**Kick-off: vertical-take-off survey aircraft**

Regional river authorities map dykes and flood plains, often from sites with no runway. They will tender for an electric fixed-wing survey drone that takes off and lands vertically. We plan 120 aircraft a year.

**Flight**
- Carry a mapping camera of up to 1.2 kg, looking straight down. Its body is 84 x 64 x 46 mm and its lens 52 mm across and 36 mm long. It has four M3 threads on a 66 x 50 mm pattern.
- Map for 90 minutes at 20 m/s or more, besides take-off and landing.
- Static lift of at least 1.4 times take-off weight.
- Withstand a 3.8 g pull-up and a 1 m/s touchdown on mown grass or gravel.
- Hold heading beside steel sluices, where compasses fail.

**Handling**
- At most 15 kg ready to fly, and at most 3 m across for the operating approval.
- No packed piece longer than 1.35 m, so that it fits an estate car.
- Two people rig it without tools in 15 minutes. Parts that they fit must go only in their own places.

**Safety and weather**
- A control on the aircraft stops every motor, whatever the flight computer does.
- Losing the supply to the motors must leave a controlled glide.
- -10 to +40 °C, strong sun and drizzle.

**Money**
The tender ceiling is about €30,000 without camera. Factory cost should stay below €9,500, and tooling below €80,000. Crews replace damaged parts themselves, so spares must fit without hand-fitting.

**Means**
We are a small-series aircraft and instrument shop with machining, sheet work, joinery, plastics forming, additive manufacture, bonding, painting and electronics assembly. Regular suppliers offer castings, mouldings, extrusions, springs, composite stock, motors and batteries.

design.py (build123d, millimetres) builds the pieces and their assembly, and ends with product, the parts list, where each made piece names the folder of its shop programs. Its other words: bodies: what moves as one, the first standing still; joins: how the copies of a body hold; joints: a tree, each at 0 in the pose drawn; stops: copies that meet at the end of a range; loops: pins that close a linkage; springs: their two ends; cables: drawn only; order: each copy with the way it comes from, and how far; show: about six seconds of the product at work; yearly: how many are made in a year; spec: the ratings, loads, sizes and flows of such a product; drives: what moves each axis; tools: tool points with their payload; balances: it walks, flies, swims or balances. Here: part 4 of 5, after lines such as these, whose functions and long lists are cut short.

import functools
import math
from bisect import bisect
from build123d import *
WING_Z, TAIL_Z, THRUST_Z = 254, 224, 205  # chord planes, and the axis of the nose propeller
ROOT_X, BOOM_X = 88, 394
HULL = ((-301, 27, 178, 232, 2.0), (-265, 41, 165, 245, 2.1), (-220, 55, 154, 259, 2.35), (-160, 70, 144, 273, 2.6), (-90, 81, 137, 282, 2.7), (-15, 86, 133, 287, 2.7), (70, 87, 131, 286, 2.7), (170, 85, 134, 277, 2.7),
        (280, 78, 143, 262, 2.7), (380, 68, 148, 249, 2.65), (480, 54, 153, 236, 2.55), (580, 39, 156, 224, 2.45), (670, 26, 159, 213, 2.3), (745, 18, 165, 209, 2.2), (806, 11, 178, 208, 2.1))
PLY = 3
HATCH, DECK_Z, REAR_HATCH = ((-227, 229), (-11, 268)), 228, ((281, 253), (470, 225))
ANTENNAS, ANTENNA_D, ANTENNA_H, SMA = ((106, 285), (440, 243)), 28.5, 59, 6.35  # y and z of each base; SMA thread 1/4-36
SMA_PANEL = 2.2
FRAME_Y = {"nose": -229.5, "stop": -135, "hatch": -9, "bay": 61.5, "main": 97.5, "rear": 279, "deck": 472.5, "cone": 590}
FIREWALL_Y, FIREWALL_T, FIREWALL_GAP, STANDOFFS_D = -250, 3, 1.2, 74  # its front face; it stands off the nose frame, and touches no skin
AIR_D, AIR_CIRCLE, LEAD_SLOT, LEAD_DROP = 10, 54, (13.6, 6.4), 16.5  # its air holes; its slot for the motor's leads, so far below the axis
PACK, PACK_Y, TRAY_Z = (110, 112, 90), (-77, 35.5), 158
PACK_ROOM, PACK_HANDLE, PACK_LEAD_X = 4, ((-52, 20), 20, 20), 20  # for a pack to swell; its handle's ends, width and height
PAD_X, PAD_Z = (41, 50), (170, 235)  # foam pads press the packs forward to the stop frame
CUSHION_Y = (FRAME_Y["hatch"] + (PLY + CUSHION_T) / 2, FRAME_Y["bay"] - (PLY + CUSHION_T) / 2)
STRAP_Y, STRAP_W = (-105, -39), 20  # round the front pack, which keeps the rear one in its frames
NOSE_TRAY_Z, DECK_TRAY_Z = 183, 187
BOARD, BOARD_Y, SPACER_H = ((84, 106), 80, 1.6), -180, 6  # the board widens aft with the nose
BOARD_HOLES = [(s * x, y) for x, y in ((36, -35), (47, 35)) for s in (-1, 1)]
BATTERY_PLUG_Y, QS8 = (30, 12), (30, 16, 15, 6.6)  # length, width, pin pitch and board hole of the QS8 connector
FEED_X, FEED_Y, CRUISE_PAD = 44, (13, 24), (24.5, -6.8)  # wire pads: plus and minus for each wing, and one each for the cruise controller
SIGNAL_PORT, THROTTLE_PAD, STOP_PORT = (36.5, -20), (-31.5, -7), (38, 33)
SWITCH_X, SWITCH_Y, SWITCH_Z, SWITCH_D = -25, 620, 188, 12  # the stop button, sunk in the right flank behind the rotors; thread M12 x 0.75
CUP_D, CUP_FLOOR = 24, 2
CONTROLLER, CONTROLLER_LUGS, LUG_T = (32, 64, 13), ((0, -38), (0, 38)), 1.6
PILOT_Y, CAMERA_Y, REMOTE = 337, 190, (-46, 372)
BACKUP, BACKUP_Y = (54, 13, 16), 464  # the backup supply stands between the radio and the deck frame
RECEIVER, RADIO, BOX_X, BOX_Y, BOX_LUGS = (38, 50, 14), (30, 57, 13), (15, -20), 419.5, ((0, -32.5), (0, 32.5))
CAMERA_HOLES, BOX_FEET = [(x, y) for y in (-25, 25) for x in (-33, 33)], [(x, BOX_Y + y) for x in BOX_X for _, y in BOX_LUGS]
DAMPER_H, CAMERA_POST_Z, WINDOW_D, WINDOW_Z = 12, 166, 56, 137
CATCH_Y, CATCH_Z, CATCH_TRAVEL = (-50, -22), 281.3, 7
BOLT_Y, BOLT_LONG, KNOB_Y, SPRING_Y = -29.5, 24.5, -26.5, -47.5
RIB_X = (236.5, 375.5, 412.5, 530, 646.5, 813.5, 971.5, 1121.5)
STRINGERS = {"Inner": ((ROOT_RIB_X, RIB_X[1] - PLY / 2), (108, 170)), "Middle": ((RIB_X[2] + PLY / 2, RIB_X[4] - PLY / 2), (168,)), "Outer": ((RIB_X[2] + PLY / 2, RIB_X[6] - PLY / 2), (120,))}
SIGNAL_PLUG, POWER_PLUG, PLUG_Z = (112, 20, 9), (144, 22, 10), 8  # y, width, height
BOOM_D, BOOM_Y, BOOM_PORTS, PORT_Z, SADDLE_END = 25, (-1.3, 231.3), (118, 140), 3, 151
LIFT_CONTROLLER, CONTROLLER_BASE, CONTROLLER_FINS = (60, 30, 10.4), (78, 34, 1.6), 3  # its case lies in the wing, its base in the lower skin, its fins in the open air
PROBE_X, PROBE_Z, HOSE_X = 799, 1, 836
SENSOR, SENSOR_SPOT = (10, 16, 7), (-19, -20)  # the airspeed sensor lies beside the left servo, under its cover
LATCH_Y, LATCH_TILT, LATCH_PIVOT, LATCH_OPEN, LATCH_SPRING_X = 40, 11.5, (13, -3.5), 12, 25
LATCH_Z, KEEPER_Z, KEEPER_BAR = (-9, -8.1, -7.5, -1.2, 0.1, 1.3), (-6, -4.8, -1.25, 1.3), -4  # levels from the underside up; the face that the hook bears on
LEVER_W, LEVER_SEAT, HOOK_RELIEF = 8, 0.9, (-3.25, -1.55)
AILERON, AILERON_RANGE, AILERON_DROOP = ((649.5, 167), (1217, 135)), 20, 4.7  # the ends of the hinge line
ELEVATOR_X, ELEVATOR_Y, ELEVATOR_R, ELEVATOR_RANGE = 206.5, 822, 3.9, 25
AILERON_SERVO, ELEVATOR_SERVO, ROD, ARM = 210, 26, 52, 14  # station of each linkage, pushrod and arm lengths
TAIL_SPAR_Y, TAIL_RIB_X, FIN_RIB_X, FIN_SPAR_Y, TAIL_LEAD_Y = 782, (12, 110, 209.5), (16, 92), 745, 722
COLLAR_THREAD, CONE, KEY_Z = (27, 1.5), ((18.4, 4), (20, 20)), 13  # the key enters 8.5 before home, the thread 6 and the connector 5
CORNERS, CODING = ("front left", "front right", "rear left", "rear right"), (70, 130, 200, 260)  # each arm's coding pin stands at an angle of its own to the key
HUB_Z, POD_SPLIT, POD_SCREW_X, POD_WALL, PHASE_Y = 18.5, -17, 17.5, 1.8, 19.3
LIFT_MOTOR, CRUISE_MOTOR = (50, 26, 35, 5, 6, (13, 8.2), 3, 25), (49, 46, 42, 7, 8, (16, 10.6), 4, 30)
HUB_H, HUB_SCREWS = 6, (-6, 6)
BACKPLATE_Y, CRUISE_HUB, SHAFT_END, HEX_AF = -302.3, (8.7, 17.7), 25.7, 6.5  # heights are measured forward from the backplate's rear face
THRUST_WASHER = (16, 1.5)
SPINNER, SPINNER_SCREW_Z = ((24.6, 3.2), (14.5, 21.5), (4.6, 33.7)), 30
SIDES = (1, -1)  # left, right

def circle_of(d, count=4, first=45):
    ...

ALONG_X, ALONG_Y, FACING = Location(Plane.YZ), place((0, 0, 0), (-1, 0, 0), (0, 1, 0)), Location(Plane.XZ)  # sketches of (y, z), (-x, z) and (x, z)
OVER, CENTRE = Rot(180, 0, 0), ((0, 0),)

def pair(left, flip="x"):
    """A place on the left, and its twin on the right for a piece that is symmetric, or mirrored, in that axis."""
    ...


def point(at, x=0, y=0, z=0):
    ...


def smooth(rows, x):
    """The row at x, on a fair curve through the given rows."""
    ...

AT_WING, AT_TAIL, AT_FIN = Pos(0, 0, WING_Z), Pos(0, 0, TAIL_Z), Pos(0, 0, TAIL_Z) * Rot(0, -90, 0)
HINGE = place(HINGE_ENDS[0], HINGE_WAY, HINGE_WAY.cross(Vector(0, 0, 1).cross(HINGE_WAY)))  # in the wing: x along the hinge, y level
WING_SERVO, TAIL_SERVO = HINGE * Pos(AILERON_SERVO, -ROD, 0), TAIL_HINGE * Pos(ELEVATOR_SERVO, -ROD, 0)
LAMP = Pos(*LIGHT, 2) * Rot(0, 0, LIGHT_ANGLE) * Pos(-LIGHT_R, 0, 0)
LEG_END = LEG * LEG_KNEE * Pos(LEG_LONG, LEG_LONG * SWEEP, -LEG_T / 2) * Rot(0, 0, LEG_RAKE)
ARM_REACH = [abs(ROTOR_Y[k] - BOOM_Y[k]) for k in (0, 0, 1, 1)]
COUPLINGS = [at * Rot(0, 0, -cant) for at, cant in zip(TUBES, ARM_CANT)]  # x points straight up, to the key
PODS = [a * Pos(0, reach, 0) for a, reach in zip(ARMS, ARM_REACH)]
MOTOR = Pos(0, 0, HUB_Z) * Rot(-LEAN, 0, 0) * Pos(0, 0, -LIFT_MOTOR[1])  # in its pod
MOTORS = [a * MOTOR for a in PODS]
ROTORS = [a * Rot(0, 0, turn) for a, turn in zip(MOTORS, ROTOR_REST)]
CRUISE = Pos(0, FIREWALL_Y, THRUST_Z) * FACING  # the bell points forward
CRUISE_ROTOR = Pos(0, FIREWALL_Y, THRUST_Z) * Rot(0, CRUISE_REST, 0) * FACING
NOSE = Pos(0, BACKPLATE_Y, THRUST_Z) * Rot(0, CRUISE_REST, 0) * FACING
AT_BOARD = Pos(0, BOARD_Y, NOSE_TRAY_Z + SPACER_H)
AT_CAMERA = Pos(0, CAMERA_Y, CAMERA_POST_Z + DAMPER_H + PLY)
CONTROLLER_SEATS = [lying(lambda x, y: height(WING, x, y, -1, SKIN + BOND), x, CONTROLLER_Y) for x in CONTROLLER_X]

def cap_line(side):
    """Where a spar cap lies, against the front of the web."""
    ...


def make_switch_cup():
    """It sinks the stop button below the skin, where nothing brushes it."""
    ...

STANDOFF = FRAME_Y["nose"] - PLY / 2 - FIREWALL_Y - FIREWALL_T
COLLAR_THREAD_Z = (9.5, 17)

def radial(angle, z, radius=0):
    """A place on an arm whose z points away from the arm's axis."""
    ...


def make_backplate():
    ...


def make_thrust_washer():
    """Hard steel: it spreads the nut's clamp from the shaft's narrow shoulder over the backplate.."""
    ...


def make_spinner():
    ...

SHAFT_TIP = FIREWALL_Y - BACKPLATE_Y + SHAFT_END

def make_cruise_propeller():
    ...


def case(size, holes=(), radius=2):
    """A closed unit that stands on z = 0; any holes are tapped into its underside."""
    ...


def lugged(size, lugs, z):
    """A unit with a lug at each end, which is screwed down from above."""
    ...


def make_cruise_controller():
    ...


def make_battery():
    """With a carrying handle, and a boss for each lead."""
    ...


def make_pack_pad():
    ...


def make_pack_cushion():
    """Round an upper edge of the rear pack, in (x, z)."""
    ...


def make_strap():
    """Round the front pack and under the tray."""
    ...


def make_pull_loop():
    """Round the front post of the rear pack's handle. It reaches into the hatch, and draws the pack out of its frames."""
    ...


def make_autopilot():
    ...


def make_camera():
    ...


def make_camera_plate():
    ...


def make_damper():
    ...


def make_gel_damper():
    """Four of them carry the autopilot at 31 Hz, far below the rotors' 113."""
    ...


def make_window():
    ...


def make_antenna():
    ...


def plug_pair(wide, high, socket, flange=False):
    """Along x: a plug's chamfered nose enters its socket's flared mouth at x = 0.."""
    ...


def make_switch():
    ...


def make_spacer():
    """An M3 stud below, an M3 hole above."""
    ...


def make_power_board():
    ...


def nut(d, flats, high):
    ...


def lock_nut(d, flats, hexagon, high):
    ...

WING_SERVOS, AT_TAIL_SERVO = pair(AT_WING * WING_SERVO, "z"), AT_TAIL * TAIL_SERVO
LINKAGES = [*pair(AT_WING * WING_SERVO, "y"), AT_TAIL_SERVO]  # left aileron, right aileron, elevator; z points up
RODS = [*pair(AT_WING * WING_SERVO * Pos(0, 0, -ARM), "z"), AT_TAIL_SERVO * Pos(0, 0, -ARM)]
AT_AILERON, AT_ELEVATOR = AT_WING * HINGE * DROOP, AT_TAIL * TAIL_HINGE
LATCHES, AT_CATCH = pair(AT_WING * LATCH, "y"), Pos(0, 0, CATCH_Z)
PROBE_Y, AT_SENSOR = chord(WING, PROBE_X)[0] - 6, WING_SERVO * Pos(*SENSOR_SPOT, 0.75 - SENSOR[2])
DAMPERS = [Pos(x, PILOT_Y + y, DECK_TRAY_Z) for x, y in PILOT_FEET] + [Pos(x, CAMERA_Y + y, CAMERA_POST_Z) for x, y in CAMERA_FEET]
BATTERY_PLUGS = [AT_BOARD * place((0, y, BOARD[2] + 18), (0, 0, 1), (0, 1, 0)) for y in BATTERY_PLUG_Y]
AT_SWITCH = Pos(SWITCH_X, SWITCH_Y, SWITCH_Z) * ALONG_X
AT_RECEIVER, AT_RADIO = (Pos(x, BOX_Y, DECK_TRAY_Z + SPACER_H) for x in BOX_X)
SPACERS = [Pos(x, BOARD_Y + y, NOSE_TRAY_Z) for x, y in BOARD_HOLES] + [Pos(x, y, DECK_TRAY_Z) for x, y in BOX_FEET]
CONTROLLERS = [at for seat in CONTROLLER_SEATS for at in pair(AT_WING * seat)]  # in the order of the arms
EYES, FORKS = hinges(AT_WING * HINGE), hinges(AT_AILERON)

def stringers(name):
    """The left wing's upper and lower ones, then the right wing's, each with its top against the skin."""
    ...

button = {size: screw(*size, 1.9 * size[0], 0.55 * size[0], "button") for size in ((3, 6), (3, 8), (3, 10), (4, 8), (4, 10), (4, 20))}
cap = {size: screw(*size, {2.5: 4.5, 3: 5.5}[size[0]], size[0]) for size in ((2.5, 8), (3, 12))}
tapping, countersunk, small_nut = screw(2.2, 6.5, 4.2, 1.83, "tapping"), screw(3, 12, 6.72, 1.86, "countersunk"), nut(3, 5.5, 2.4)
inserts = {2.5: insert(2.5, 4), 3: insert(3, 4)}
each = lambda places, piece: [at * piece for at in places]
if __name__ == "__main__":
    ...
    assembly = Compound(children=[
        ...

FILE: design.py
        *each([CRUISE * Pos(x, y, -FIREWALL_T) * OVER for x, y in circle_of(CRUISE_MOTOR[7])], button[4, 8]),  # Firewall screw
        NOSE * Pos(0, 0, -THRUST_WASHER[1]) * make_thrust_washer(),  # Thrust washer-1
        NOSE * make_backplate(),  # Spinner backplate-1
        NOSE * Pos(0, 0, sum(CRUISE_HUB) / 2) * make_cruise_propeller(),  # Cruise propeller-1
        NOSE * Pos(0, 0, CRUISE_HUB[1]) * lock_nut(6, 10, 5.2, 7),  # Propeller nut-1
        NOSE * make_spinner(),  # Spinner-1
        NOSE * Pos(0, 0, SPINNER_SCREW_Z) * cap[3, 12],  # Spinner screw-1
        Pos(0, BOARD_Y, NOSE_TRAY_Z - CONTROLLER[2]) * make_cruise_controller(),  # Cruise controller-1
        *each([Pos(x, BOARD_Y + y, NOSE_TRAY_Z + LUG_T) for x, y in CONTROLLER_LUGS], button[3, 8]),  # Controller screw
        *each([Pos(x, BOARD_Y + y, NOSE_TRAY_Z - PLY) * OVER for x, y in CONTROLLER_LUGS], small_nut),  # Controller nut

        AT_BOARD * make_power_board(),  # Power board-1
        *each(SPACERS, make_spacer()),  # Board spacer
        *each([AT_BOARD * Pos(x, y, BOARD[2]) for x, y in BOARD_HOLES], button[3, 6]),  # Board screw
        *each([at * Pos(0, 0, -PLY) * OVER for at in SPACERS], small_nut),  # Spacer nut
        *each(BATTERY_PLUGS, plug_pair(*QS8[:2], True)),  # Battery socket
        *each(BATTERY_PLUGS, plug_pair(*QS8[:2], False)),  # Battery plug
        *each([Pos(0, y, TRAY_Z) for y in PACK_Y], make_battery()),  # Battery
        *each([Pos(0, y, 0) * FACING for y in STRAP_Y], make_strap()),  # Battery strap
        Pos(0, PACK_Y[1], TRAY_Z + PACK[2]) * make_pull_loop(),  # Pull loop-1
        *each(pair(Pos(sum(PAD_X) / 2, 0, 0)), make_pack_pad()),  # Pack pad
        *each([at for y in CUSHION_Y for at in pair(Pos(0, y, 0) * FACING, "z")], make_pack_cushion()),  # Pack cushion
        Pos() * make_switch_cup(),  # Switch cup-1
        AT_SWITCH * make_switch(),  # Arming switch-1
        AT_SWITCH * Pos(0, 0, CUP_FLOOR) * nut(SWITCH_D, 14, 2),  # Switch nut-1
        Pos(0, PILOT_Y, DECK_TRAY_Z + DAMPER_H) * make_autopilot(),  # Autopilot-1
        *each(DAMPERS[:4], make_gel_damper()),  # Gel damper
        *each(DAMPERS[4:], make_damper()),  # Damper
        *each([at * Pos(0, 0, -PLY) * OVER for at in DAMPERS[:4]], small_nut),  # Damper nut
        *each([at * Pos(0, 0, DAMPER_H + 2) for at in DAMPERS[:4]], button[3, 6]),  # Autopilot screw
        *each(DAMPERS[4:], inserts[3]),  # Damper insert
        *each([at * Pos(0, 0, DAMPER_H + PLY) for at in DAMPERS[4:]], button[3, 8]),  # Camera plate screw
        AT_RECEIVER * lugged(RECEIVER, BOX_LUGS, 0),  # Satellite receiver-1
        AT_RADIO * lugged(RADIO, BOX_LUGS, 0),  # Telemetry radio-1
        *each([at * Pos(0, 0, SPACER_H + LUG_T) for at in SPACERS[4:]], button[3, 6]),  # Avionics screw
        Pos(*REMOTE, DECK_TRAY_Z) * case((14, 26, 8)),  # Control receiver-1
        Pos(0, BACKUP_Y, DECK_TRAY_Z) * case(BACKUP),  # Backup supply-1
        *each([Pos(0, y, z) for y, z in ANTENNAS], make_antenna()),  # Antenna
        *each([Pos(0, y, z - SMA_PANEL - 2) for y, z in ANTENNAS], nut(SMA, 8, 2)),  # Antenna nut
        AT_CAMERA * make_camera(),  # Camera-1
        AT_CAMERA * make_camera_plate(),  # Camera plate-1
        *each([AT_CAMERA * Pos(x, y, -PLY) * OVER for x, y in CAMERA_HOLES], button[3, 8]),  # Camera screw
        Pos(0, CAMERA_Y, WINDOW_Z + 3.5) * make_window(),  # Camera window-1
    ])


# ======== Pieces
WHITE, BLACK, CARBON, ANODISED, ALLOY = "white paint", "black plastic", "#1b1b1d plastic", "black anodised", "aluminium 6061-T6"


def made(material, finish, *names):
    return {name: {"folder": name.lower().replace(" ", "_"), "material": material, "finish": finish} for name in names}


def unit(what, finish, material, grams, *threads):
    return {"bought": what, "finish": finish, "material": material, "grams": grams} | ({"threads": list(threads)} if threads else {})


def thread(male, d, pitch, spot, zs):
    return {"male": male, "d": d, "pitch": pitch, "from": [*spot, zs[0]], "to": [*spot, zs[1]]}


def tapped(spots, zs, d=3):
    return [thread(False, d, {3: 0.5, 4: 0.7}[d], spot, zs) for spot in spots]


WING_RIBS = ["Inner rib", "Inner boom rib", "Outer boom rib", "Panel rib", "Aileron rib", "Servo rib", "Outer rib", "Tip rib"]
TAIL_RIBS = ["Tail root rib", "Tail middle rib", "Tail tip rib"]
FRAMES = [f"{name.title()} frame" for name in FRAME_Y]
SOCKETS, PLUGS = ([f"{corner.capitalize()} coupling {half}" for corner in CORNERS] for half in ("socket", "plug"))
SEAM_TAPES = ["Front keel tape", "Middle keel tape", "Rear keel tape", "Spine tape"]
TAPE_GRAMS = dict(zip(SEAM_TAPES, (1.8, 2.2, 5.4, 2.5))) | {"Left inner tape": 3, "Right inner tape": 3, "Left outer tape": 7, "Right outer tape": 7, "Tail tape": 3, "Fin tape": 0.6}
LIFT, CRUISER = "brushless outrunner motor 4212, 50 mm bell, 240 rpm/V, 50 V 38 A 1600 W peak", "brushless outrunner motor 4130, 200 rpm/V, 50 V 35 A 1500 W"
SERVO, HINGE_UNIT = "digital wing servo 10 mm, steel gears 300:1, 5 V 1.5 A", "nylon pin hinge 2.4 mm, barbed"
BOBBIN_THREADS = thread(True, 3, 0.5, (0, 0), (0, -7)), *tapped(CENTRE, (DAMPER_H, DAMPER_H - 6))
STANDARD = {"ISO7380 M3x6": ("Board screw", "Autopilot screw", "Avionics screw", "Lift controller screw"), "ISO7380 M3x8": ("Belly screw", "Motor screw", "Camera plate screw", "Controller screw", "Camera screw"), "ISO7380 M3x10": ("Propeller screw",),
            "ISO7380 M4x8": ("Firewall screw", "Standoff screw"), "ISO7380 M4x10": ("Frame screw",), "ISO7380 M4x20": ("Leg screw",),
            "ISO4762 M2.5x8": ("Keeper screw", "Pod screw", "Latch screw"), "ISO4762 M3x12": ("Spinner screw",), "ISO10642 M3x12": ("Hatch screw",),
            "TAPPING 2.2x6.5": ("Servo screw", "Cover screw", "Retainer screw"), "ISO4032 M3": ("Spacer nut", "Damper nut", "Controller nut"), "ISO10511 M4": ("Leg nut",), "ISO7040 M6": ("Propeller nut",),
            "ISO7089 M3": ("Motor washer",), "ISO7089 M4": ("Frame washer",),
            "INSERT M2.5x4": ("Latch insert", "Keeper insert", "Pod insert"), "INSERT M3x4": ("Hatch insert", "Belly insert", "Damper insert", "Controller insert"),
            "ISO2338 2x20": ("Latch pin",), "ISO2338 3x5": ("Coding pin",), "ISO2338 3x6": ("Coupling key", "Socket pin", "Plug pin", "Pod pin", "Boom pin"),
            "ISO2338 3x16": ("Catch knob",), "ISO2338 4x14": ("Tail leg pin",), "ISO2338 6x24": ("Incidence pin",), "ORING 24.5x2": ("Collar O-ring",),
            "BEARING 686": ("Lift bearing outer ring", "Lift bearing inner ring"), "BEARING 688": ("Cruise bearing outer ring", "Cruise bearing inner ring"), "DIN6799 5": ("Lift shaft clip",), "DIN6799 7": ("Cruise shaft clip",)}
PIECES = {
    **made("ASA", WHITE, "Left fuselage half", "Right fuselage half", "Left upper skin", "Left lower skin", "Right upper skin", "Right lower skin", "Aileron skin A", "Aileron skin B", "Elevator skin",
           "Tail upper skin", "Tail lower skin", "Fin left skin", "Fin right skin"),
    **made("PA12", WHITE, "Centre section", "Front hatch", "Rear hatch", "Belly cover", "Left root rib", "Right root rib", "Probe socket", "Left servo cover", "Right servo cover", "Tail servo cover",
           "Leg mount", "Tail post", "Tail shoe", "Motor pod", "Pod cover", "Switch cup"),
    **made("PA12", BLACK, "Left hatch rail", "Right hatch rail", "Rear rim", "Belly rim", "Left foot", "Right foot", "Tail foot", "Boom saddle", "Sleeve cradle", "Tail block",
           "Aileron horn", "Elevator horn", "Left servo frame", "Right servo frame", "Tail servo frame", "Controller frame", "Nose ring"),
    **made("foam", "black rubber", "Foot sole"),
    **made("resin", "clear", "Left lens", "Right lens"),
    **made("plywood", "birch", *FRAMES, "Battery tray", "Nose tray", "Avionics tray", "Camera plate", "Main spar", "Rear spar", *WING_RIBS, "Aileron spar", "Elevator spar", "Tail spar", "Tail rear spar", *TAIL_RIBS,
           "Fin root rib", "Fin top rib", "Pack guide"),
    **made("spruce", "spruce", *(f"{name} stringer" for name in STRINGERS)),
    **made("beech", "beech", "Hinge block", "Flap block"),
    **made(ALLOY, ANODISED, "Tail leg", "Collar", *SOCKETS, *PLUGS, "Motor plate", "Catch plate", "Socket retainer"),
    **made(ALLOY, "aluminium", "Firewall", "Boom", "Spinner", "Spinner backplate", "Latch housing", "Latch keeper"),
    **made("aluminium 7075-T6", "aluminium", "Latch lever"),
    **made("aluminium 7075-T6", ANODISED, "Main legs"),
    **made("stainless spring steel 301", "stainless steel", "Thrust washer"),
    **made("stainless steel 304", "stainless steel", "Catch bolt", "Pushrod", "Latch spring", "Catch spring"),
    **made("FR4", "green plastic", "Power board"),
    **{name: {"bought": size} for size, names in STANDARD.items() for name in names},
    "Centre sleeve": unit("glass fibre tube 22 x 20 x 175", CARBON, "glass fibre", 21),
    "Wing sleeve": unit("glass fibre tube 22 x 20 x 289", CARBON, "glass fibre", 35),
    "Wing joiner": unit("carbon fibre tube 20 x 17 x 754, ground", CARBON, "carbon fibre", 98),
    "Upper spar cap": unit("pultruded carbon fibre bar 4 x 4 x 900", CARBON, "carbon fibre", 22),
    "Lower spar cap": unit("pultruded carbon fibre bar 4 x 4 x 900", CARBON, "carbon fibre", 22),
    "Fin spar": unit("carbon fibre tube 6 x 4 x 135", CARBON, "carbon fibre", 3),
    "Front arm tube": unit("carbon fibre tube 20 x 18 x 190, white, drilled", WHITE, "carbon fibre", 18),
    "Rear arm tube": unit("carbon fibre tube 20 x 18 x 108, white, drilled", WHITE, "carbon fibre", 10),
    "Port bush": unit("nylon sleeve 12.8 x 11 x 6", "white plastic", "PA6", 0.2),
    "Pin bush": unit("brass tube 7 x 6.1 x 12", "brass", "brass", 0.9),
    "Horn bush": unit("brass tube 2.5 x 2.05 x 2", "brass", "brass", 0.03),
    "Motor sleeve": unit("aluminium spacer 5 x 3.2 x 2.5", "aluminium", "aluminium", 0.1),
    **{name: unit("woven glass fibre tape 25 mm, laid in epoxy", "#dfe3cf plastic", "glass fibre", grams) for name, grams in TAPE_GRAMS.items()},
    **{f"{hand} {side} lining": unit("woven carbon fibre cloth 93 g/m2, two plies laid in epoxy", CARBON, "carbon fibre", grams) for hand in ("Left", "Right") for side, grams in (("upper", 85), ("lower", 80))},
    "Standoff": unit("hexagon spacer M4 x 16, female", "stainless steel", "stainless steel", 4, *tapped(CENTRE, (0, STANDOFF), 4)),
    "Lead sleeve": unit("oval nylon sleeve 13.5 x 6.3 x 4", "white plastic", "PA6", 0.1),
    "Lift stator": unit(LIFT, "#2a2018 plastic", "steel", 128, *tapped(circle_of(LIFT_MOTOR[7]), (0, LIFT_MOTOR[3]))),
    "Lift rotor": unit(LIFT, ANODISED, "aluminium", 72, *tapped([(x, 0) for x in HUB_SCREWS], (LIFT_MOTOR[1], LIFT_MOTOR[1] - 4.6))),
    "Cruise stator": unit(CRUISER, "#2a2018 plastic", "steel", 205, *tapped(circle_of(CRUISE_MOTOR[7]), (0, CRUISE_MOTOR[3]), 4)),
    "Cruise rotor": unit(CRUISER, ANODISED, "steel", 130, thread(True, 6, 1, (0, 0), (SHAFT_TIP, SHAFT_TIP - 10)), *tapped(CENTRE, (SHAFT_TIP, SHAFT_TIP - 9))),
    "Anticlockwise propeller": unit("carbon propeller 15.3 x 8 inch, anticlockwise", CARBON, "carbon fibre", 30),
    "Clockwise propeller": unit("carbon propeller 15.3 x 8 inch, clockwise", CARBON, "carbon fibre", 30),
    "Cruise propeller": unit("carbon propeller 14 x 16 inch", CARBON, "carbon fibre", 36),
    "Lift controller": unit("brushless speed controller 12S 50 V 40 A, finned, sealed, opto-isolated", ANODISED, "aluminium", 58),
    "Cruise controller": unit("brushless speed controller 12S 50 V 60 A, sealed, opto-isolated", ANODISED, "aluminium", 68),
    "Servo": unit(SERVO, "#8a1c1c plastic", "aluminium", 25),
    "Servo arm": unit(SERVO, BLACK, "aluminium", 2),
    "Hinge eye": unit(HINGE_UNIT, "white plastic", "PA6", 0.1),
    "Hinge fork": unit(HINGE_UNIT, "white plastic", "PA6", 0.1),
    "Rod retainer": unit("push-on retainer for a 2 mm rod", "stainless steel", "spring steel", 0.1),
    "Battery": unit("lithium polymer battery pack 6S 22.2 V 25 Ah 10C, with handle, protection board and thermistor", "#23426e plastic", "plastic", 2560),
    "Battery strap": unit("hook-and-loop strap 20 x 450", "black fabric", "webbing", 9) | {"flexible": True},
    "Pull loop": unit("hook-and-loop strap 10 x 150", "red fabric", "webbing", 1.5) | {"flexible": True},
    "Pack cushion": unit("self-adhesive foam corner 24 x 22, 8 thick", "black rubber", "foam", 0.3),
    "Pack pad": unit("self-adhesive foam strip 9 x 65, 6.4 thick", "black rubber", "foam", 0.5),
    "Battery socket": unit("QS8 connector, male, 150 A, 300 A peak", BLACK, "PA6", 17),
    "Battery plug": unit("QS8-S anti-spark connector, female, 150 A, 300 A peak", BLACK, "PA6", 19),
    "Power plug": unit("keyed power plug, 2 poles, 90 A", "yellow plastic", "PA6", 6),
    "Power socket": unit("keyed power socket with float flange, 2 poles, 90 A", "yellow plastic", "PA6", 6),
    "Signal plug": unit("keyed signal plug, 12 poles, 3 A", BLACK, "PA6", 4),
    "Signal socket": unit("keyed signal socket with float flange, 12 poles, 3 A", BLACK, "PA6", 4),
    "Arm plug": unit("keyed round plug, 3 poles, 40 A", BLACK, "PA6", 4),
    "Arm socket": unit("keyed round socket, 3 floating poles, 40 A", BLACK, "PA6", 4),
    "Autopilot": unit("autopilot with triple inertial unit and barometer, 5 V 3 W", "#d9661c plastic", "aluminium", 95),
    "Satellite receiver": unit("two-antenna RTK satellite receiver, 5 V 1.5 W", "#44474c plastic", "aluminium", 48),
    "Telemetry radio": unit("telemetry radio 900 MHz with built-in aerial, 5 V 4 W", "#44474c plastic", "aluminium", 45),
    "Control receiver": unit("remote control receiver 2.4 GHz, 5 V 0.3 W", BLACK, "ABS", 5),
    "Backup supply": unit("backup supply with 2S lithium polymer cells 7.4 V 0.35 Ah 30C, charged from 5 V, two 5 V 5 A outputs, self-adhesive", BLACK, "plastic", 28),
    "Arming switch": unit("latching stop push button switch 12 mm, two changeover contacts, 60 V 0.5 A", "red plastic", "ABS", 5, thread(True, SWITCH_D, 0.75, (0, 0), (0, 10))),
    "Switch nut": unit("panel nut M12 x 0.75", "nickel", "brass", 1, thread(False, SWITCH_D, 0.75, (0, 0), (0, 2))),
    "Airspeed sensor": unit("differential pressure sensor, 5 V 0.02 W", BLACK, "ABS", 4),
    "Pitot probe": unit("pitot-static probe 5 mm", ANODISED, "aluminium", 4),
    "Red lamp": unit("navigation LED module, red, 5 V 0.3 W", "#e0241c plastic", "PC", 2),
    "Green lamp": unit("navigation LED module, green, 5 V 0.3 W", "#18a04a plastic", "PC", 2),
    "Antenna": unit("helix satellite antenna with SMA stud", "#232325 plastic", "ABS", 24, thread(True, SMA, 25.4 / 36, (0, 0), (0, -10))),
    "Antenna nut": unit("SMA nut 1/4-36", "brass", "brass", 0.5, thread(False, SMA, 25.4 / 36, (0, 0), (0, 2))),
    "Camera": unit("mapping camera with 35 mm lens, 5 V 6 W", BLACK, "aluminium", 850, *tapped(CAMERA_HOLES, (0, 7))),
    "Camera window": unit("optical glass window 56 x 2", "clear", "glass", 12),
    "Damper": unit("rubber bobbin mount 10 x 12, M3", "black rubber", "rubber", 2.5, *BOBBIN_THREADS),
    "Gel damper": unit("silicone gel bobbin mount 10 x 12, M3, 0.9 N/mm", "#8fb4d8 rubber", "silicone", 2.2, *BOBBIN_THREADS),
    "Board spacer": unit("hexagon spacer M3 x 6, male and female", "brass", "brass", 1.3, thread(True, 3, 0.5, (0, 0), (0, -6)), *tapped(CENTRE, (SPACER_H, 0.8))),
}
PIECES["Hatch screw"]["finish"] = WHITE
PIECES["Collar"]["threads"] = [thread(False, *COLLAR_THREAD, (0, 0), COLLAR_THREAD_Z)]
for name in SOCKETS:
    PIECES[name]["threads"] = [thread(True, *COLLAR_THREAD, (0, 0), (5.5, 15.5))]


# ======== Joins and order of assembly
def nth(k, *names):
    return [f"{name}-{k}" for name in names]


def first(*names):
    return nth(1, *names)


def lot(name, count, k=1):
    """The k-th set of so many copies."""
    return [f"{name}-{(k - 1) * count + n + 1}" for n in range(count)]


def joined(kind, one, others):
    return [[one, other, kind] for other in others]


def way(at, x=0, y=0, z=0):
    return [round(v, 5) for v in point(at, x, y, z) - at.position]


def put(copies, source=None, travel=40):
    return {"put": [copies] if isinstance(copies, str) else copies} | ({"from": list(source), "travel": travel} if source else {})


def group(name, *steps):
    return {"group": name, "steps": list(steps)}


UP, DOWN, FRONT, REAR, LEFT, RIGHT = (0, 0, 1), (0, 0, -1), (0, -1, 0), (0, 1, 0), (1, 0, 0), (-1, 0, 0)
HANDS = ("Left", "Right")
SURFACES, SURFACE_AXES = ("left aileron", "right aileron", "elevator"), (*pair(AT_WING * HINGE, "y"), AT_ELEVATOR)
SURFACE_HINGES = (range(1, 6), range(6, 11), range(11, 15))
SURFACE_PARTS = (first("Aileron skin A", "Aileron skin B", "Aileron spar", "Aileron horn"), nth(2, "Aileron skin B", "Aileron skin A", "Aileron spar", "Aileron horn"), [*lot("Elevator skin", 2), *first("Elevator spar", "Elevator horn")])
PROPELLERS = ("Anticlockwise propeller-1", "Clockwise propeller-1", "Clockwise propeller-2", "Anticlockwise propeller-2")
ARM_TUBES = (*lot("Front arm tube", 2), *lot("Rear arm tube", 2))


def hinged_spar(k):
    """The fixed spar of a control surface takes its hinge blocks on the bench."""
    spar, ahead = ("Rear spar-1", "Rear spar-2", "Tail rear spar-1")[k - 1], way(EYES[SURFACE_HINGES[k - 1][0] - 1], y=-1)
    return group(f"hinged spar {k}", put(spar), put([f"Hinge block-{n}" for n in SURFACE_HINGES[k - 1]], ahead)), put(f"@hinged spar {k}", REAR)


def surface(k):
    """A control surface is closed round its spar, hung on its hinges, and linked to its servo."""
    (upper, lower, spar, horn_copy), hinge, at, name = SURFACE_PARTS[k - 1], SURFACE_AXES[k - 1], LINKAGES[k - 1], SURFACES[k - 1]
    eyes, forks = ([f"Hinge {part}-{n}" for n in SURFACE_HINGES[k - 1]] for part in ("eye", "fork"))
    fixed, frame_copy, cover = (("Rear spar-1", "Rear spar-2", "Tail rear spar-1")[k - 1], *first(*(f"{(*HANDS, 'Tail')[k - 1]} servo {part}" for part in ("frame", "cover"))))
    aft, inboard, nose = way(hinge, y=-1 if k == 2 else 1), way(at, x=-1), way((*pair(AT_AILERON), AT_ELEVATOR)[k - 1], y=-1)
    joins = joined("glue", spar, [upper, lower, *forks]) + joined("glue", lower, [upper, horn_copy]) + [[horn_copy, f"Horn bush-{k}", "glue"]] + joined("glue", fixed, eyes) + joined("press", f"Pushrod-{k}", lot("Rod retainer", 2, k))
    joins += [join for n in SURFACE_HINGES[k - 1] for join in joined("glue", f"Hinge block-{n}", [fixed, f"Hinge eye-{n}"]) + joined("glue", f"Flap block-{n}", [spar, f"Hinge fork-{n}"])]
    steps = [*(put(copies, way(at, z=-1)) for copies in (nth(k, "Servo", "Servo arm") + ["Airspeed sensor-1"] * (k == 1), lot("Servo screw", 2, k), cover, lot("Cover screw", 2, k))),
             group(name, put(spar), put([f"Flap block-{n}" for n in SURFACE_HINGES[k - 1]], [-v for v in nose]), *(put([eye, fork], nose) for eye, fork in zip(eyes, forks)), put(lower, DOWN), put(upper, UP), put(horn_copy, DOWN), put(f"Horn bush-{k}", inboard, 10)),
             put(f"@{name}", aft, 70), put(f"Pushrod-{k}", inboard, 15), put(lot("Rod retainer", 2, k), way(at, x=1), 8)]
    return joins, steps

def wing(k):
    hand, out, latch = HANDS[k - 1], (SIDES[k - 1], 0, 0), way(LATCHES[k - 1], z=1)
    inboard, ribs, couplings = [-v for v in out], nth(k, *WING_RIBS), (k, k + 2)
    spar, rear, upper_cap, lower_cap, sleeve, cradle, boom, saddle = nth(k, "Main spar", "Rear spar", "Upper spar cap", "Lower spar cap", "Wing sleeve", "Sleeve cradle", "Boom", "Boom saddle")
    root, upper, lower, lens, servo_frame_copy = first(*(f"{hand} {part}" for part in ("root rib", "upper skin", "lower skin", "lens", "servo frame")))
    lamp, fittings, tapes = ("Red lamp-1", "Green lamp-1")[k - 1], nth(k, "Incidence pin", "Signal plug", "Power plug"), first(f"{hand} inner tape", f"{hand} outer tape")
    linings, below = first(f"{hand} upper lining", f"{hand} lower lining"), way(CONTROLLERS[k - 1], z=-1)
    each_bay = lambda name, count=1: [copy for n in couplings for copy in lot(name, count, n)]
    crossed = {"Inner": ribs[:1], "Middle": ribs[3:4], "Outer": ribs[3:6]}
    laths = [(name, copy, at, n < len(ys)) for name, (_, ys) in STRINGERS.items() for n, (copy, at) in enumerate(zip(lot(f"{name} stringer", 2 * len(ys), k), stringers(name)[2 * len(ys) * (k - 1):]))]
    joins = joined("glue", spar, [*ribs, upper_cap, lower_cap, root, cradle, boom, saddle, *linings, servo_frame_copy]) + joined("glue", root, [sleeve, upper, lower, *fittings]) + joined("glue", sleeve, [cradle, *ribs[:2]])
    joins += joined("glue", saddle, [boom, *ribs[1:3], f"Boom pin-{k}"]) + joined("glue", rear, [*ribs[4:], *linings]) + joined("glue", upper, [lower, lens, linings[0]]) + joined("glue", lower, [lens, linings[1]]) + joined("glue", lens, [lamp])
    joins += joined("glue", linings[0], [*ribs, *tapes, servo_frame_copy]) + joined("glue", linings[1], [*ribs, *tapes, *each_bay("Controller frame")])
    joins += [join for n in couplings for join in joined("press", f"Controller frame-{n}", lot("Controller insert", 2, n))]
    joins += joined("press", root, lot("Latch insert", 2, k)) + joined("press", f"Latch housing-{k}", [f"Latch pin-{k}"]) + joined("glue", boom, first(*(SOCKETS[n - 1] for n in couplings)) + lot("Port bush", 2, k))
    joins += [join for name, copy, _, on_top in laths for join in joined("glue", copy, [linings[not on_top], *crossed[name]])]
    joins += [[f"{kind} plug-{k}", f"{kind} socket-{k}", "press"] for kind in ("Signal", "Power")]
    pitot = [put("Probe socket-1", FRONT), put("Pitot probe-1", FRONT, 60)] if k == 1 else []
    steps = [group(f"{hand} wing", put(spar), put(ribs, UP), put(saddle, UP), put(boom, FRONT, 260), put(f"Boom pin-{k}", UP), put(lot("Port bush", 2, k), inboard), put(cradle, REAR),
                   put(upper_cap, UP), put(lower_cap, way(pair(cap_line(-1), "y")[k - 1], x=-1), 930),
                   group(f"{hand} root", put(root), put(lot("Latch insert", 2, k), latch), put(fittings, inboard)), put(f"@{hand} root", inboard), put(sleeve, inboard, 300), *hinged_spar(k), {"put": [servo_frame_copy], "path": [[0, 4, 0], [0, 0, 40]]},
                   *(put(copy, way(at, z=1)) for _, copy, at, _ in laths), put(tapes, FRONT),
                   *(step for n in couplings for step in (put(first(SOCKETS[n - 1]), way(COUPLINGS[n - 1], z=1)), put(f"Socket pin-{n}", UP))),
                   group(f"{hand} lower shell", put(lower), put(linings[1], UP), put(each_bay("Controller frame"), UP), put(each_bay("Controller insert", 2), below)), put(f"@{hand} lower shell", DOWN, 60), *pitot,
                   group(f"{hand} upper shell", put(upper), put(linings[0], DOWN)), put(f"@{hand} upper shell", UP, 60), put(each_bay("Lift controller"), below), put(each_bay("Lift controller screw", 2), below),
                   group(f"{hand} light", put(lens), put(lamp, way(pair(LAMP, "y")[k - 1], x=-1))), put(f"@{hand} light", way(pair(LAMP, "y")[k - 1], x=1)),
                   *(put(nth(n, "Arm socket", "Collar O-ring"), way(COUPLINGS[n - 1], z=1)) for n in couplings), *surface(k)[1]),
             put(f"@{hand} wing", out, 320), put(f"Latch keeper-{k}", latch), put(lot("Keeper screw", 2, k), latch),
             group(f"{hand} latch", put(f"Latch housing-{k}"), put(f"Latch spring-{k}", latch), put(f"Latch lever-{k}", latch), put(f"Latch pin-{k}", way(LATCHES[k - 1], y=1), 25)),
             put(f"@{hand} latch", latch), put(lot("Latch screw", 2, k), latch)]
    return joins, steps


def motor(kind, k, up):
    """The top bearing is pressed into the stator by its outer ring. The shaft follows, while a tube through the empty lower seat backs the inner ring.
    The lower bearing is then pressed home by both rings at once, with bell and base on the anvil, and the shaft takes a clip: no press goes through the balls."""
    fixed, moving, clip = nth(k, f"{kind} stator", f"{kind} rotor", f"{kind} shaft clip")
    outer, inner = (lot(f"{kind} bearing {ring} ring", 2, k) for ring in ("outer", "inner"))
    at = ROTORS[k - 1] if kind == "Lift" else CRUISE_ROTOR
    joins = joined("press", fixed, outer) + joined("press", moving, inner)
    return joins, group(f"{kind} motor {k}", put(fixed), put([outer[1], inner[1]], up), put(moving, up, 90), put([outer[0], inner[0]], [-v for v in up]), put(clip, way(at, x=-1), 30))


def arm(k):
    down, out, inboard = way(PODS[k - 1], z=-1), way(PODS[k - 1], y=1), way(PODS[k - 1], y=-1)
    above, below = way(MOTORS[k - 1], z=1), way(MOTORS[k - 1], z=-1)
    socket, plug, pod, cover, tube_copy, name = *first(SOCKETS[k - 1], PLUGS[k - 1]), *nth(k, "Motor pod", "Pod cover"), ARM_TUBES[k - 1], f"{CORNERS[k - 1]} arm"
    joins, motor_steps = motor("Lift", k, above)
    joins += joined("glue", tube_copy, [plug, pod]) + joined("glue", plug, nth(k, "Arm plug", "Coupling key", "Coding pin", "Plug pin")) + joined("glue", socket, nth(k, "Arm socket", "Socket pin"))
    joins += joined("glue", pod, nth(k, "Pod pin", "Motor plate") + lot("Motor sleeve", 4, k))
    joins += joined("press", pod, lot("Pod insert", 2, k))
    steps = [group(name, put(plug), put(f"Coupling key-{k}", UP), put(f"Coding pin-{k}", way(COUPLINGS[k - 1] * radial(CODING[k - 1], 0), z=1)), put(f"Arm plug-{k}", inboard), put(tube_copy, out), put(f"Plug pin-{k}", down),
                   put(f"Collar-{k}", out, 230), put(pod, out), put([f"Pod pin-{k}", *lot("Pod insert", 2, k)], down), put(lot("Motor sleeve", 4, k), above), put(f"Motor plate-{k}", above),
                   motor_steps, put(f"@Lift motor {k}", above), put(lot("Motor washer", 4, k), below), put(lot("Motor screw", 4, k), below),
                   put(cover, down), put(lot("Pod screw", 2, k), down), put(PROPELLERS[k - 1], above), put(lot("Propeller screw", 2, k), above)), put(f"@{name}", out, 60)]
    return joins, steps


HALVES, BULKHEADS, TAIL_SKINS, FIN_SKINS = first("Left fuselage half", "Right fuselage half"), first(*FRAMES), first("Tail upper skin", "Tail lower skin"), first("Fin left skin", "Fin right skin")
TAIL_RIB_COPIES, FIN_RIBS = first(*TAIL_RIBS) + nth(2, *TAIL_RIBS), first("Fin root rib", "Fin top rib")
# Rails, rims, laps, saddles, spar caps, root ribs, the rear spars' tips and the tail block are also bedded on the skins in filled epoxy, and every screw and nut in metal takes threadlocker; neither is listed
JOINS = [
    [*HALVES, "glue"], *(join for half in HALVES for join in joined("glue", half, BULKHEADS + first("Nose ring", "Centre section", "Leg mount", "Tail post", "Tail shoe", *SEAM_TAPES))), [HALVES[1], "Switch cup-1", "glue"],
    *(join for guide in lot("Pack guide", 2) for join in joined("glue", guide, BULKHEADS[2:5])), *joined("glue", "Main frame-1", lot("Pack pad", 2)),
    *joined("glue", "Hatch frame-1", lot("Pack cushion", 2)), *joined("glue", "Bay frame-1", lot("Pack cushion", 2, 2)),
    *joined("glue", "Battery tray-1", BULKHEADS[1:5]), *joined("glue", "Leg mount-1", ["Battery tray-1", *BULKHEADS[1:3]]), *joined("glue", "Leg mount-1", lot("Leg nut", 4)),
    ["Firewall-1", "Lead sleeve-1", "glue"], ["Pull loop-1", "Battery-2", "tie"], ["Tail servo frame-1", TAIL_SKINS[0], "glue"],
    *joined("glue", "Nose tray-1", BULKHEADS[:2] + lot("Controller nut", 2)), *(join for hand, half in zip(HANDS, HALVES) for join in joined("glue", f"{hand} hatch rail-1", [*BULKHEADS[:3:2], half])),
    *joined("glue", "Avionics tray-1", BULKHEADS[5:7] + first("Control receiver", "Backup supply")), *joined("glue", "Rear rim-1", [*BULKHEADS[5:7], *HALVES]), *joined("glue", "Belly rim-1", BULKHEADS[4:6]),
    *joined("glue", "Centre section-1", BULKHEADS[2:6] + ["Centre sleeve-1", *lot("Pin bush", 2)]), *joined("press", "Centre section-1", lot("Keeper insert", 4)),
    *joined("press", "Rear rim-1", lot("Hatch insert", 2)), *joined("press", "Belly rim-1", lot("Belly insert", 4)), *joined("press", "Belly cover-1", lot("Damper insert", 4)), ["Belly cover-1", "Camera window-1", "glue"],
    ["Front hatch-1", "Catch plate-1", "glue"], ["Catch bolt-1", "Catch knob-1", "glue"], ["Tail leg-1", "Tail foot-1", "glue"], *joined("glue", "Tail shoe-1", first("Tail leg", "Tail leg pin", "Tail post")),
    *(join for k, hand in enumerate(HANDS, 1) for join in (*joined("glue", f"{hand} foot-1", ["Main legs-1", f"Foot sole-{k}"]), [f"Battery socket-{k}", "Power board-1", "solder"],
                                                           [*nth(k, "Battery socket", "Battery plug"), "press"], [f"Battery strap-{k}", "Battery-1", "tie"])),
    *joined("glue", "Tail spar-1", TAIL_RIB_COPIES + TAIL_SKINS + ["Tail servo frame-1"]), *joined("glue", "Tail rear spar-1", TAIL_RIB_COPIES + TAIL_SKINS), *(join for skin in TAIL_SKINS for join in joined("glue", skin, [*TAIL_RIB_COPIES, "Tail tape-1"])),
    *joined("glue", "Tail block-1", [*lot("Tail root rib", 2), "Tail spar-1", "Fin spar-1"]),
    [*TAIL_SKINS, "glue"], *joined("glue", "Tail post-1", [TAIL_SKINS[1], "Fin spar-1"]), *joined("glue", "Fin spar-1", FIN_RIBS), [*FIN_SKINS, "glue"],
    *(join for skin in FIN_SKINS for join in joined("glue", skin, [*FIN_RIBS, "Fin tape-1", TAIL_SKINS[0]])), ["Left servo frame-1", "Airspeed sensor-1", "glue"], *joined("glue", "Probe socket-1", first("Pitot probe", "Left upper skin", "Left lower skin")),
    *motor("Cruise", 1, FRONT)[0], *(join for k in (1, 2) for join in wing(k)[0]), *(join for k in (1, 2, 3) for join in surface(k)[0]), *(join for k in (1, 2, 3, 4) for join in arm(k)[0]),
]
# Motors, controllers, boards, servos, camera and packs go in after the shells are closed, by the way that they come out again.
ORDER = [
    put("Battery tray-1"), put("Hatch frame-1", FRONT, 140), put("Bay frame-1", REAR, 50), put(lot("Pack cushion", 4), UP, 40),
    *({"put": [f"Pack guide-{k}"], "path": [[-13 * side, 0, 0], [0, 180, 0]]} for k, side in enumerate(SIDES, 1)),
    group("leg mount", put("Leg mount-1"), put(lot("Leg nut", 4), UP)), {"put": ["@leg mount"], "path": [[0, -4, 0], [0, 0, -40]]}, put("Stop frame-1", FRONT), group("main frame", put("Main frame-1"), put(lot("Pack pad", 2), FRONT)), put("@main frame", REAR),
    group("nose tray", put("Nose tray-1"), put(lot("Board spacer", 4), UP), put(lot("Spacer nut", 4) + lot("Controller nut", 2), DOWN)),
    group("motor mount", put("Firewall-1"), put(["Lead sleeve-1", *lot("Standoff", 4)], REAR), put(lot("Standoff screw", 4), FRONT), put("Nose frame-1", REAR), put(lot("Frame washer", 4), REAR), put(lot("Frame screw", 4), REAR)),
    put("@nose tray", FRONT), put("@motor mount", FRONT), put("Left hatch rail-1", LEFT), put("Right hatch rail-1", RIGHT),
    put("Belly rim-1", REAR), put(lot("Belly insert", 4), DOWN), put("Rear frame-1", REAR),
    group("avionics tray", put("Avionics tray-1"), put(lot("Gel damper", 4) + lot("Board spacer", 4, 2), UP), put(lot("Damper nut", 4) + lot("Spacer nut", 4, 2), DOWN)),
    put("@avionics tray", REAR), put("Rear rim-1", REAR), put(lot("Hatch insert", 2), UP), put("Deck frame-1", REAR),
    group("centre", put("Centre section-1"), put("Centre sleeve-1", LEFT, 190),
          *(put(copies, out) for k, out in enumerate((LEFT, RIGHT), 1) for copies in (nth(k, "Signal socket", "Power socket", "Pin bush"), f"Socket retainer-{k}", lot("Retainer screw", 3, k))),
          *(put(lot("Keeper insert", 2, k), way(LATCHES[k - 1], z=1)) for k in (1, 2)), put("Antenna-1", UP), put("Antenna nut-1", DOWN, 20)), put("@centre", UP, 80),
    group("skid", put("Tail shoe-1"), put("Tail leg-1", DOWN), put("Tail leg pin-1", LEFT), put("Tail foot-1", (0, 0.48, -0.88))),
    put(first(*SEAM_TAPES[:3]), DOWN), put(HALVES[0], LEFT, 110), put(first("Nose ring", "Spine tape"), RIGHT, 60), {"put": ["Cone frame-1"], "path": [[0, -60, 2], [-80, 0, 0]]}, put("@skid", RIGHT, 60), put(HALVES[1], RIGHT, 110),
    group("stop button", put("Switch cup-1"), put("Arming switch-1", RIGHT), put("Switch nut-1", LEFT)), put("@stop button", RIGHT), put("Tail post-1", UP),
    group("tailplane", put("Tail spar-1"), put(TAIL_RIB_COPIES, UP), put("Tail block-1", UP), *hinged_spar(3), {"put": ["Tail servo frame-1"], "path": [[0, -4, 0], [0, 0, 40]]}, put("Tail tape-1", FRONT), put(TAIL_SKINS[1], DOWN), put(TAIL_SKINS[0], UP), *surface(3)[1]),
    put("@tailplane", UP), put("Fin spar-1", UP, 60), group("fin", put("Fin tape-1"), put(FIN_RIBS, REAR), put(FIN_SKINS[0], LEFT), put(FIN_SKINS[1], RIGHT)), put("@fin", UP, 110),
    group("legs", put("Main legs-1"), *(put(f"{hand} foot-1", way(end, x=1)) for hand, end in zip(HANDS, pair(LEG_END, "y"))), put(lot("Foot sole", 2), DOWN)), put("@legs", DOWN), put(lot("Leg screw", 4), DOWN, 25),
    motor("Cruise", 1, FRONT)[1], put("@Cruise motor 1", FRONT, 70), put(lot("Firewall screw", 4), REAR),
    put("Cruise controller-1", UP, 120), put(lot("Controller screw", 2), UP), group("board", put("Power board-1"), put(lot("Battery socket", 2), UP)), put("@board", UP, 110), put(lot("Board screw", 4), UP),
    {"put": ["Backup supply-1"], "path": [[0, 0, 8], [0, -16, 0], [0, 0, 70]]},
    {"put": ["Control receiver-1"], "path": [[0, 0, 16], [30, 0, 0], [0, 0, 70]]}, put(first("Satellite receiver", "Telemetry radio"), UP, 70), put(lot("Avionics screw", 4), UP),
    {"put": ["Autopilot-1"], "path": [[0, 0, 10], [0, 12, 0], [0, 0, 70]]}, put(lot("Autopilot screw", 4), UP),
    put("Thrust washer-1", FRONT), put("Spinner backplate-1", FRONT), put("Cruise propeller-1", FRONT), put("Propeller nut-1", FRONT), put("Spinner-1", FRONT), put("Spinner screw-1", FRONT),
    group("payload", put("Belly cover-1"), put([*lot("Damper insert", 4), "Camera window-1"], UP), put(lot("Damper", 4), UP),
          group("camera", put("Camera plate-1"), put("Camera-1", UP), put(lot("Camera screw", 4), DOWN)), put("@camera", UP, 60), put(lot("Camera plate screw", 4), UP)),
    put("@payload", DOWN, 110), put(lot("Belly screw", 4), DOWN),
    group("rear hatch", put("Rear hatch-1"), put("Antenna-2", UP), put("Antenna nut-2", DOWN, 20)), put("@rear hatch", UP), put(lot("Hatch screw", 2), UP),
    put("Wing joiner-1", LEFT, 480), *wing(1)[1], *wing(2)[1], *(step for k in (1, 2, 3, 4) for step in arm(k)[1]),
    {"put": ["Battery-2"], "path": [[0, PACK_Y[0] - PACK_Y[1], 0], [0, 0, 140]]}, put("Battery-1", UP, 140), {"put": [*lot("Battery strap", 2), "Pull loop-1"], "in_place": "threaded"}, put(lot("Battery plug", 2), UP),
    {"put": ["Front hatch-1"], "turn": {"at": [0, HATCH[0][0], smooth(HULL, HATCH[0][0])[3]], "axis": list(LEFT), "angle": 10}, "path": [[0, 6, 1.5], [0, 0, 50]]},
    group("bolt", put("Catch bolt-1"), put("Catch knob-1", UP)), {"put": ["@bolt"], "path": [[0, SPRING_Y - BOLT_Y + 0.3, 0], [0, 0, 20]]}, put("Catch spring-1", UP), put("Catch plate-1", UP),
]


# ======== Wiring
def lead(d, finish, *corners, at=Location(), side=1):
    """A cable through its corners, each rounded to 3.2 diameters; side -1 is its twin on the right."""
    path = [Vector(side * q.X, q.Y, q.Z) for q in (point(at, *c) for c in corners)]
    ways = [(b - a).normalized() for a, b in zip(path, path[1:])]
    through = [(path[0], ways[0])]
    for corner, before, after in zip(path[1:], ways, ways[1:]):
        back = 3.2 * d * math.tan(math.radians(before.get_angle(after)) / 2)
        through += [(corner - before * back, before), (corner + after * back, after)]
    return {"d": d, "finish": finish, "through": [["frame", [round(v, 2) for v in spot], [round(v, 3) for v in heading]] for spot, heading in (*through, (path[-1], ways[-1]))]}


PLUS, MINUS, SIGNAL, COAX, HOSE = "red rubber", "black rubber", "grey rubber", "black rubber", "clear"
BOARD_TOP, ROOT_Z, PILOT_ENDS = NOSE_TRAY_Z + SPACER_H + BOARD[2], WING_Z + PLUG_Z, (PILOT_Y - 43, PILOT_Y + 43)


def on_board(spot, z=BOARD_TOP):
    return spot[0], BOARD_Y + spot[1], z


def battery_leads():
    """Each pack's plus leaves on the left. The rear pack's leads pass outside the front pack's."""
    top, (front, rear), leads = TRAY_Z + PACK[2] + 5, (y - PACK[1] / 2 + 4 for y in PACK_Y), []
    for finish, side in zip((PLUS, MINUS), SIDES):
        down = lambda k: [on_board((QS8[2] / 2, BATTERY_PLUG_Y[k]), z) for z in (top, BOARD_TOP + 34)]
        leads += [lead(6.4, finish, (PACK_LEAD_X, front, top), *down(0), side=side), lead(6.4, finish, (PACK_LEAD_X, rear, top), (31, -70, top), (31, -135, top), *down(1), side=side)]
    return leads


def fuselage_leads(side):
    """Along one flank: the wing's feed, the board's lead to the autopilot, and the wing's signals."""
    socket_x, port = ROOT_X - 18, on_board(SIGNAL_PORT)[:2]
    feeds = [lead(4.8, finish, on_board((FEED_X, y)), on_board((FEED_X, y), z), (60, -139, z), (60, pin - 21, z), (42, pin, z + 18), (42, pin, ROOT_Z), (socket_x, pin, ROOT_Z), side=side)
             for finish, y, z, pin in zip((PLUS, MINUS), FEED_Y, (216, 208), (POWER_PLUG[0] - 5.5, POWER_PLUG[0] + 5.5))]
    return [*feeds, lead(3.4, PLUS if side > 0 else MINUS, on_board(CRUISE_PAD, BOARD_TOP - BOARD[2]), on_board(CRUISE_PAD, 180), on_board((16, CRUISE_PAD[1]), 172), side=side),
            lead(3, SIGNAL, (*port, BOARD_TOP + 6), (*port, 212), (57, -176, 212), (65.5, -140, 212), (65.5, 236, 212), (18.5, 274, 205), (18.5, PILOT_ENDS[0], 205), side=side),
            lead(3, SIGNAL, (11, PILOT_ENDS[0], 209), (11, 268, 209), (24, 245, 244), (24, SIGNAL_PLUG[0], ROOT_Z), (socket_x, SIGNAL_PLUG[0], ROOT_Z), side=side)]


def cores(count, step, *corners, **where):
    """Thin cores side by side: minus, plus, and the signals."""
    return [lead(1.1, finish, *(Vector(c) + Vector(step) * (k - (count - 1) / 2) for c in corners), **where) for k, finish in enumerate((MINUS, PLUS, SIGNAL, SIGNAL)[:count])]


def wing_leads(side):
    """From the root plugs to both controllers and on to the boom's ends, and over the boom to servo, lamp and airspeed sensor."""
    x, run, ribbon = ROOT_X + 16, functools.partial(lead, at=AT_WING, side=side), functools.partial(cores, at=AT_WING, side=side)
    leads, abreast, half = [], (0, 1.15, 0), LIFT_CONTROLLER[0] / 2
    for k, (seat, port, end) in enumerate(zip(CONTROLLER_SEATS, BOOM_PORTS, (BOOM_Y[0] + 10, BOOM_Y[1] - 10))):
        feeds = (3.2, PLUS, POWER_PLUG[0] - 5.5, -3), (3.2, MINUS, POWER_PLUG[0] + 5.5, 5)
        throttle = (1.2, SIGNAL, SIGNAL_PLUG[0] + 5 + 2 * k, -5.5), (1.2, MINUS, SIGNAL_PLUG[0] + 3.5 + 2 * k, -7)  # signal and return
        for d, finish, pin, y in feeds + throttle:  # the rear motor's pass over the front motor's controller
            route = [(x, pin, PLUG_Z + 1.8), point(CONTROLLER_SEATS[0], -half - 5, y, 14.2), point(CONTROLLER_SEATS[0], half + 18, y, 14.2)] if k else [(x, pin, PLUG_Z - 1.8)]
            leads.append(run(d, finish, *route, point(seat, -half - 8, y, 6), point(seat, -half, y, 6)))
        for u, w in ((-1.7, -1), (1.7, -1), (0, 2)):
            turn = BOOM_X + (u if end < port else -u)
            aside = [] if k else [(RIB_X[0] + 8 + u / 3, port + u, PORT_Z + 1 + w)]
            leads.append(run(3.2, MINUS, point(seat, half, u, 6 + w), point(seat, half + 7 + u / 3, u, 6 + w), *aside, (355, port + u, PORT_Z + w), (turn, port + u, PORT_Z + w), (turn, end, w)))
    over = lambda y: [(x, y + 2, PLUG_Z), (RIB_X[0], y + 1, 10), (350, y, 15), (420, y, 15)]
    leads += ribbon(3, abreast, *over(105.5), (RIB_X[4], 104, 6), (815, 101, 2), *(point(WING_SERVO, x, y, -2.5) for x, y in ((-13, -7.5), (-3, -15), (3, -15))))
    leads += ribbon(2, abreast, *over(108.5), (RIB_X[4], 110, 6), (RIB_X[5], 111, 5.5), (840, 122, 5), (915, 119, 4.5), (RIB_X[6], 100, 5), (1150, 88, 4), point(LAMP, -25), point(LAMP, -1))
    if side > 0:
        leads += ribbon(3, abreast, *over(101.9), (RIB_X[4], 94, 6), (800, 87, 1), point(AT_SENSOR, -SENSOR[0] / 2, 1, 4))
        leads += [run(2.4, HOSE, (PROBE_X, PROBE_Y + 22, PROBE_Z + step), (PROBE_X, y, PROBE_Z + step), (HOSE_X - step, y, PROBE_Z), point(AT_SENSOR, -step, -SENSOR[1] / 2, 4)) for step, y in ((-1.3, 41), (1.3, 45))]
    return leads


def arm_leads(k):
    """The three phases, from the arm's plug under the motor's floor to its windings."""
    return [lead(3.2, MINUS, (x, 14 - ARM_REACH[k], -1), (x, -41, -1), (x, -29.5, -16.5), point(MOTOR, x, PHASE_Y, -7), point(MOTOR, x, PHASE_Y, 6.2), at=PODS[k]) for x in (-3.4, 0, 3.4)]


ACROSS, BOX_TOP = (1.15, 0, 0), DECK_TRAY_Z + SPACER_H + RECEIVER[2]
CABLES = [
    *battery_leads(), *(cable for side in SIDES for cable in fuselage_leads(side) + wing_leads(side)), *(cable for k in range(4) for cable in arm_leads(k)),
    *(lead(3.6, MINUS, (x, BOARD_Y - 32, 173), (x, -233, 173), (x, -242, THRUST_Z - LEAD_DROP), (x, FIREWALL_Y, THRUST_Z - LEAD_DROP)) for x in (-3.7, 0, 3.7)),
    *cores(2, (0, 1.15, 0), on_board((-16, 6), 174), on_board(THROTTLE_PAD, 174), on_board(THROTTLE_PAD, BOARD_TOP - BOARD[2])),
    *cores(3, (0.82, -0.82, 0.82), on_board(STOP_PORT, BOARD_TOP + 6), on_board(STOP_PORT, 201.5), (63, -143, 201.5), (63, 236, 201.5), (45, 300, 201.5), (42, 430, 201.5), (8, 560, SWITCH_Z), (8, SWITCH_Y, SWITCH_Z), point(AT_SWITCH, z=16)),
    *cores(3, (0.82, -0.82, 0.82), on_board(STOP_PORT, BOARD_TOP + 6), on_board(STOP_PORT, 201.5), (63, -143, 201.5), (63, 236, 201.5), (39, 300, 201.5), (39, 455, 201.5),
           (4.5, 560, SWITCH_Z - 3), (4.5, SWITCH_Y, SWITCH_Z - 3), (-SWITCH_X - 16, SWITCH_Y, SWITCH_Z - 3), side=-1),  # the second stop circuit, along the right flank
    *(lead(1.7, finish, (x, PILOT_ENDS[1], 211), (x, BACKUP_Y, 211), (x, BACKUP_Y, DECK_TRAY_Z + BACKUP[2])) for finish, x in ((MINUS, -9), (PLUS, -7.2), (PLUS, -5.4), (SIGNAL, -3.6))),
    *cores(3, (1.15, -1.15, 0), (-13, PILOT_ENDS[1], 211), (-13, 455, 211), (-13, 482, 204), (0, FRAME_Y["cone"], 193), (0, TAIL_LEAD_Y, 193), (0, TAIL_LEAD_Y, 222), (6.5, 735, 222), (6.5, 755, 221.6), point(AT_TAIL_SERVO, 3, -15, -2.4)),
    lead(2.5, COAX, (0, ANTENNAS[0][0], ANTENNAS[0][1] - 10), (0, ANTENNAS[0][0], 254), (0, 250, 236), (0, 365, 234), (10, 410, 228), (10, 410, BOX_TOP)),
    lead(2.5, COAX, (0, ANTENNAS[1][0], ANTENNAS[1][1] - 10), (0, ANTENNAS[1][0], BOX_TOP)),
    *(core for x, box in ((6, RECEIVER), (-10, RADIO)) for core in cores(4, ACROSS, (x, PILOT_ENDS[1], 203), (x, BOX_Y - box[1] / 2, 203))),
    *cores(3, (0, 1.15, 0), (-22, REMOTE[1] - 8, 207), (REMOTE[0], REMOTE[1] - 8, 207), (REMOTE[0], REMOTE[1] - 8, DECK_TRAY_Z + 8)),
    lead(3, SIGNAL, (0, CAMERA_Y + 32, 208), (0, PILOT_ENDS[0], 208)),
]

product = {
    "name": "Fixed-wing survey drone",
    "yearly": 120,
    "balances": True,
    "pieces": PIECES,
    "bodies": {
        "frame": [],  # wings, arms, collars and the front hatch come off by hand, but have no joint here
        **{f"{corner} rotor": [*nth(k, "Lift rotor", "Lift shaft clip"), *lot("Lift bearing inner ring", 2, k), PROPELLERS[k - 1], *lot("Propeller screw", 2, k)] for k, corner in enumerate(CORNERS, 1)},
        "nose propeller": first("Cruise rotor", "Cruise shaft clip", "Thrust washer", "Spinner backplate", "Cruise propeller", "Propeller nut", "Spinner", "Spinner screw") + lot("Cruise bearing inner ring", 2),
        **{name: [*SURFACE_PARTS[k], f"Horn bush-{k + 1}", *(f"{part}-{n}" for part in ("Hinge fork", "Flap block") for n in SURFACE_HINGES[k])] for k, name in enumerate(SURFACES)},
        **{f"{name} servo": [f"Servo arm-{k}"] for k, name in enumerate(SURFACES, 1)},
        **{f"{name} rod": [f"Pushrod-{k}", *lot("Rod retainer", 2, k)] for k, name in enumerate(SURFACES, 1)},
        **{f"{hand.lower()} latch": [f"Latch lever-{k}"] for k, hand in enumerate(HANDS, 1)},
        "hatch catch": first("Catch bolt", "Catch knob"),
    },
    "joins": JOINS,
    "joints": [
        *({"name": f"{corner} rotor", "type": "hinge", "on": "frame", "moves": f"{corner} rotor", "at": list(at.position), "axis": way(at, z=1)} for corner, at in zip(CORNERS, MOTORS)),
        {"name": "nose propeller", "type": "hinge", "on": "frame", "moves": "nose propeller", "at": list(CRUISE.position), "axis": list(FRONT)},
        *(joint for name, hinge, servo, rod, limit in zip(SURFACES, SURFACE_AXES, LINKAGES, RODS, (AILERON_RANGE, AILERON_RANGE, ELEVATOR_RANGE)) for joint in (
            {"name": name, "type": "hinge", "on": "frame", "moves": name, "at": list(hinge.position), "axis": way(hinge, x=1), "range": [-limit, limit]},
            {"name": f"{name} servo", "type": "hinge", "on": "frame", "moves": f"{name} servo", "at": list(servo.position), "axis": way(hinge, x=1)},
            {"name": f"{name} rod", "type": "hinge", "on": f"{name} servo", "moves": f"{name} rod", "at": list(rod.position), "axis": way(hinge, x=1)})),
        *({"name": f"{hand.lower()} latch", "type": "hinge", "on": "frame", "moves": f"{hand.lower()} latch", "at": list(point(at, LATCH_PIVOT[0], 0, LATCH_PIVOT[1])), "axis": way(at, y=1), "range": [0, LATCH_OPEN]}
          for hand, at in zip(HANDS, LATCHES)),
        {"name": "hatch catch", "type": "slide", "on": "frame", "moves": "hatch catch", "at": list(point(AT_CATCH, y=BOLT_Y)), "axis": list(FRONT), "range": [0, CATCH_TRAVEL]},
    ],
    "loops": [{"between": [f"{name} rod", name], "at": list(point(rod, 0, ROD)), "axis": way(rod, x=1)} for name, rod in zip(SURFACES, RODS)],
    "stops": [*({"joint": f"{hand.lower()} latch", "at": end, "between": nth(k, "Latch lever", "Latch housing")} for k, hand in enumerate(HANDS, 1) for end in (0, LATCH_OPEN)),
              *({"joint": "hatch catch", "at": end, "between": first("Catch knob", "Catch plate")} for end in (0, CATCH_TRAVEL))],
    "springs": [*({"copy": f"Latch spring-{k}", "from": ["frame", list(point(at, LATCH_SPRING_X, 0, LATCH_Z[1]))], "to": [f"{hand.lower()} latch", list(point(at, LATCH_SPRING_X, 0, -LEVER_SEAT))]} for k, (hand, at) in enumerate(zip(HANDS, LATCHES), 1)),
                {"copy": "Catch spring-1", "from": ["frame", list(point(AT_CATCH, y=SPRING_Y))], "to": ["hatch catch", list(point(AT_CATCH, y=BOLT_Y))]}],
    "drives": [*({"joint": f"{corner} rotor", "by": nth(k, "Lift stator", "Lift rotor"), "rated": 0.9, "peak": 1.5, "speed": 9000 * 6} for k, corner in enumerate(CORNERS, 1)),
               {"joint": "nose propeller", "by": first("Cruise stator", "Cruise rotor"), "rated": 0.7, "peak": 1.4, "speed": 8000 * 6},
               *({"joint": name, "by": nth(k, "Servo", "Servo arm"), "rated": 0.25, "peak": 0.7, "speed": 460} for k, name in enumerate(SURFACES, 1))],
    "tools": [{"on": "Camera plate-1", "at": list(AT_CAMERA.position), "payload_kg": 1.2}],  # the rating; the camera that is fitted takes 0.85 of it
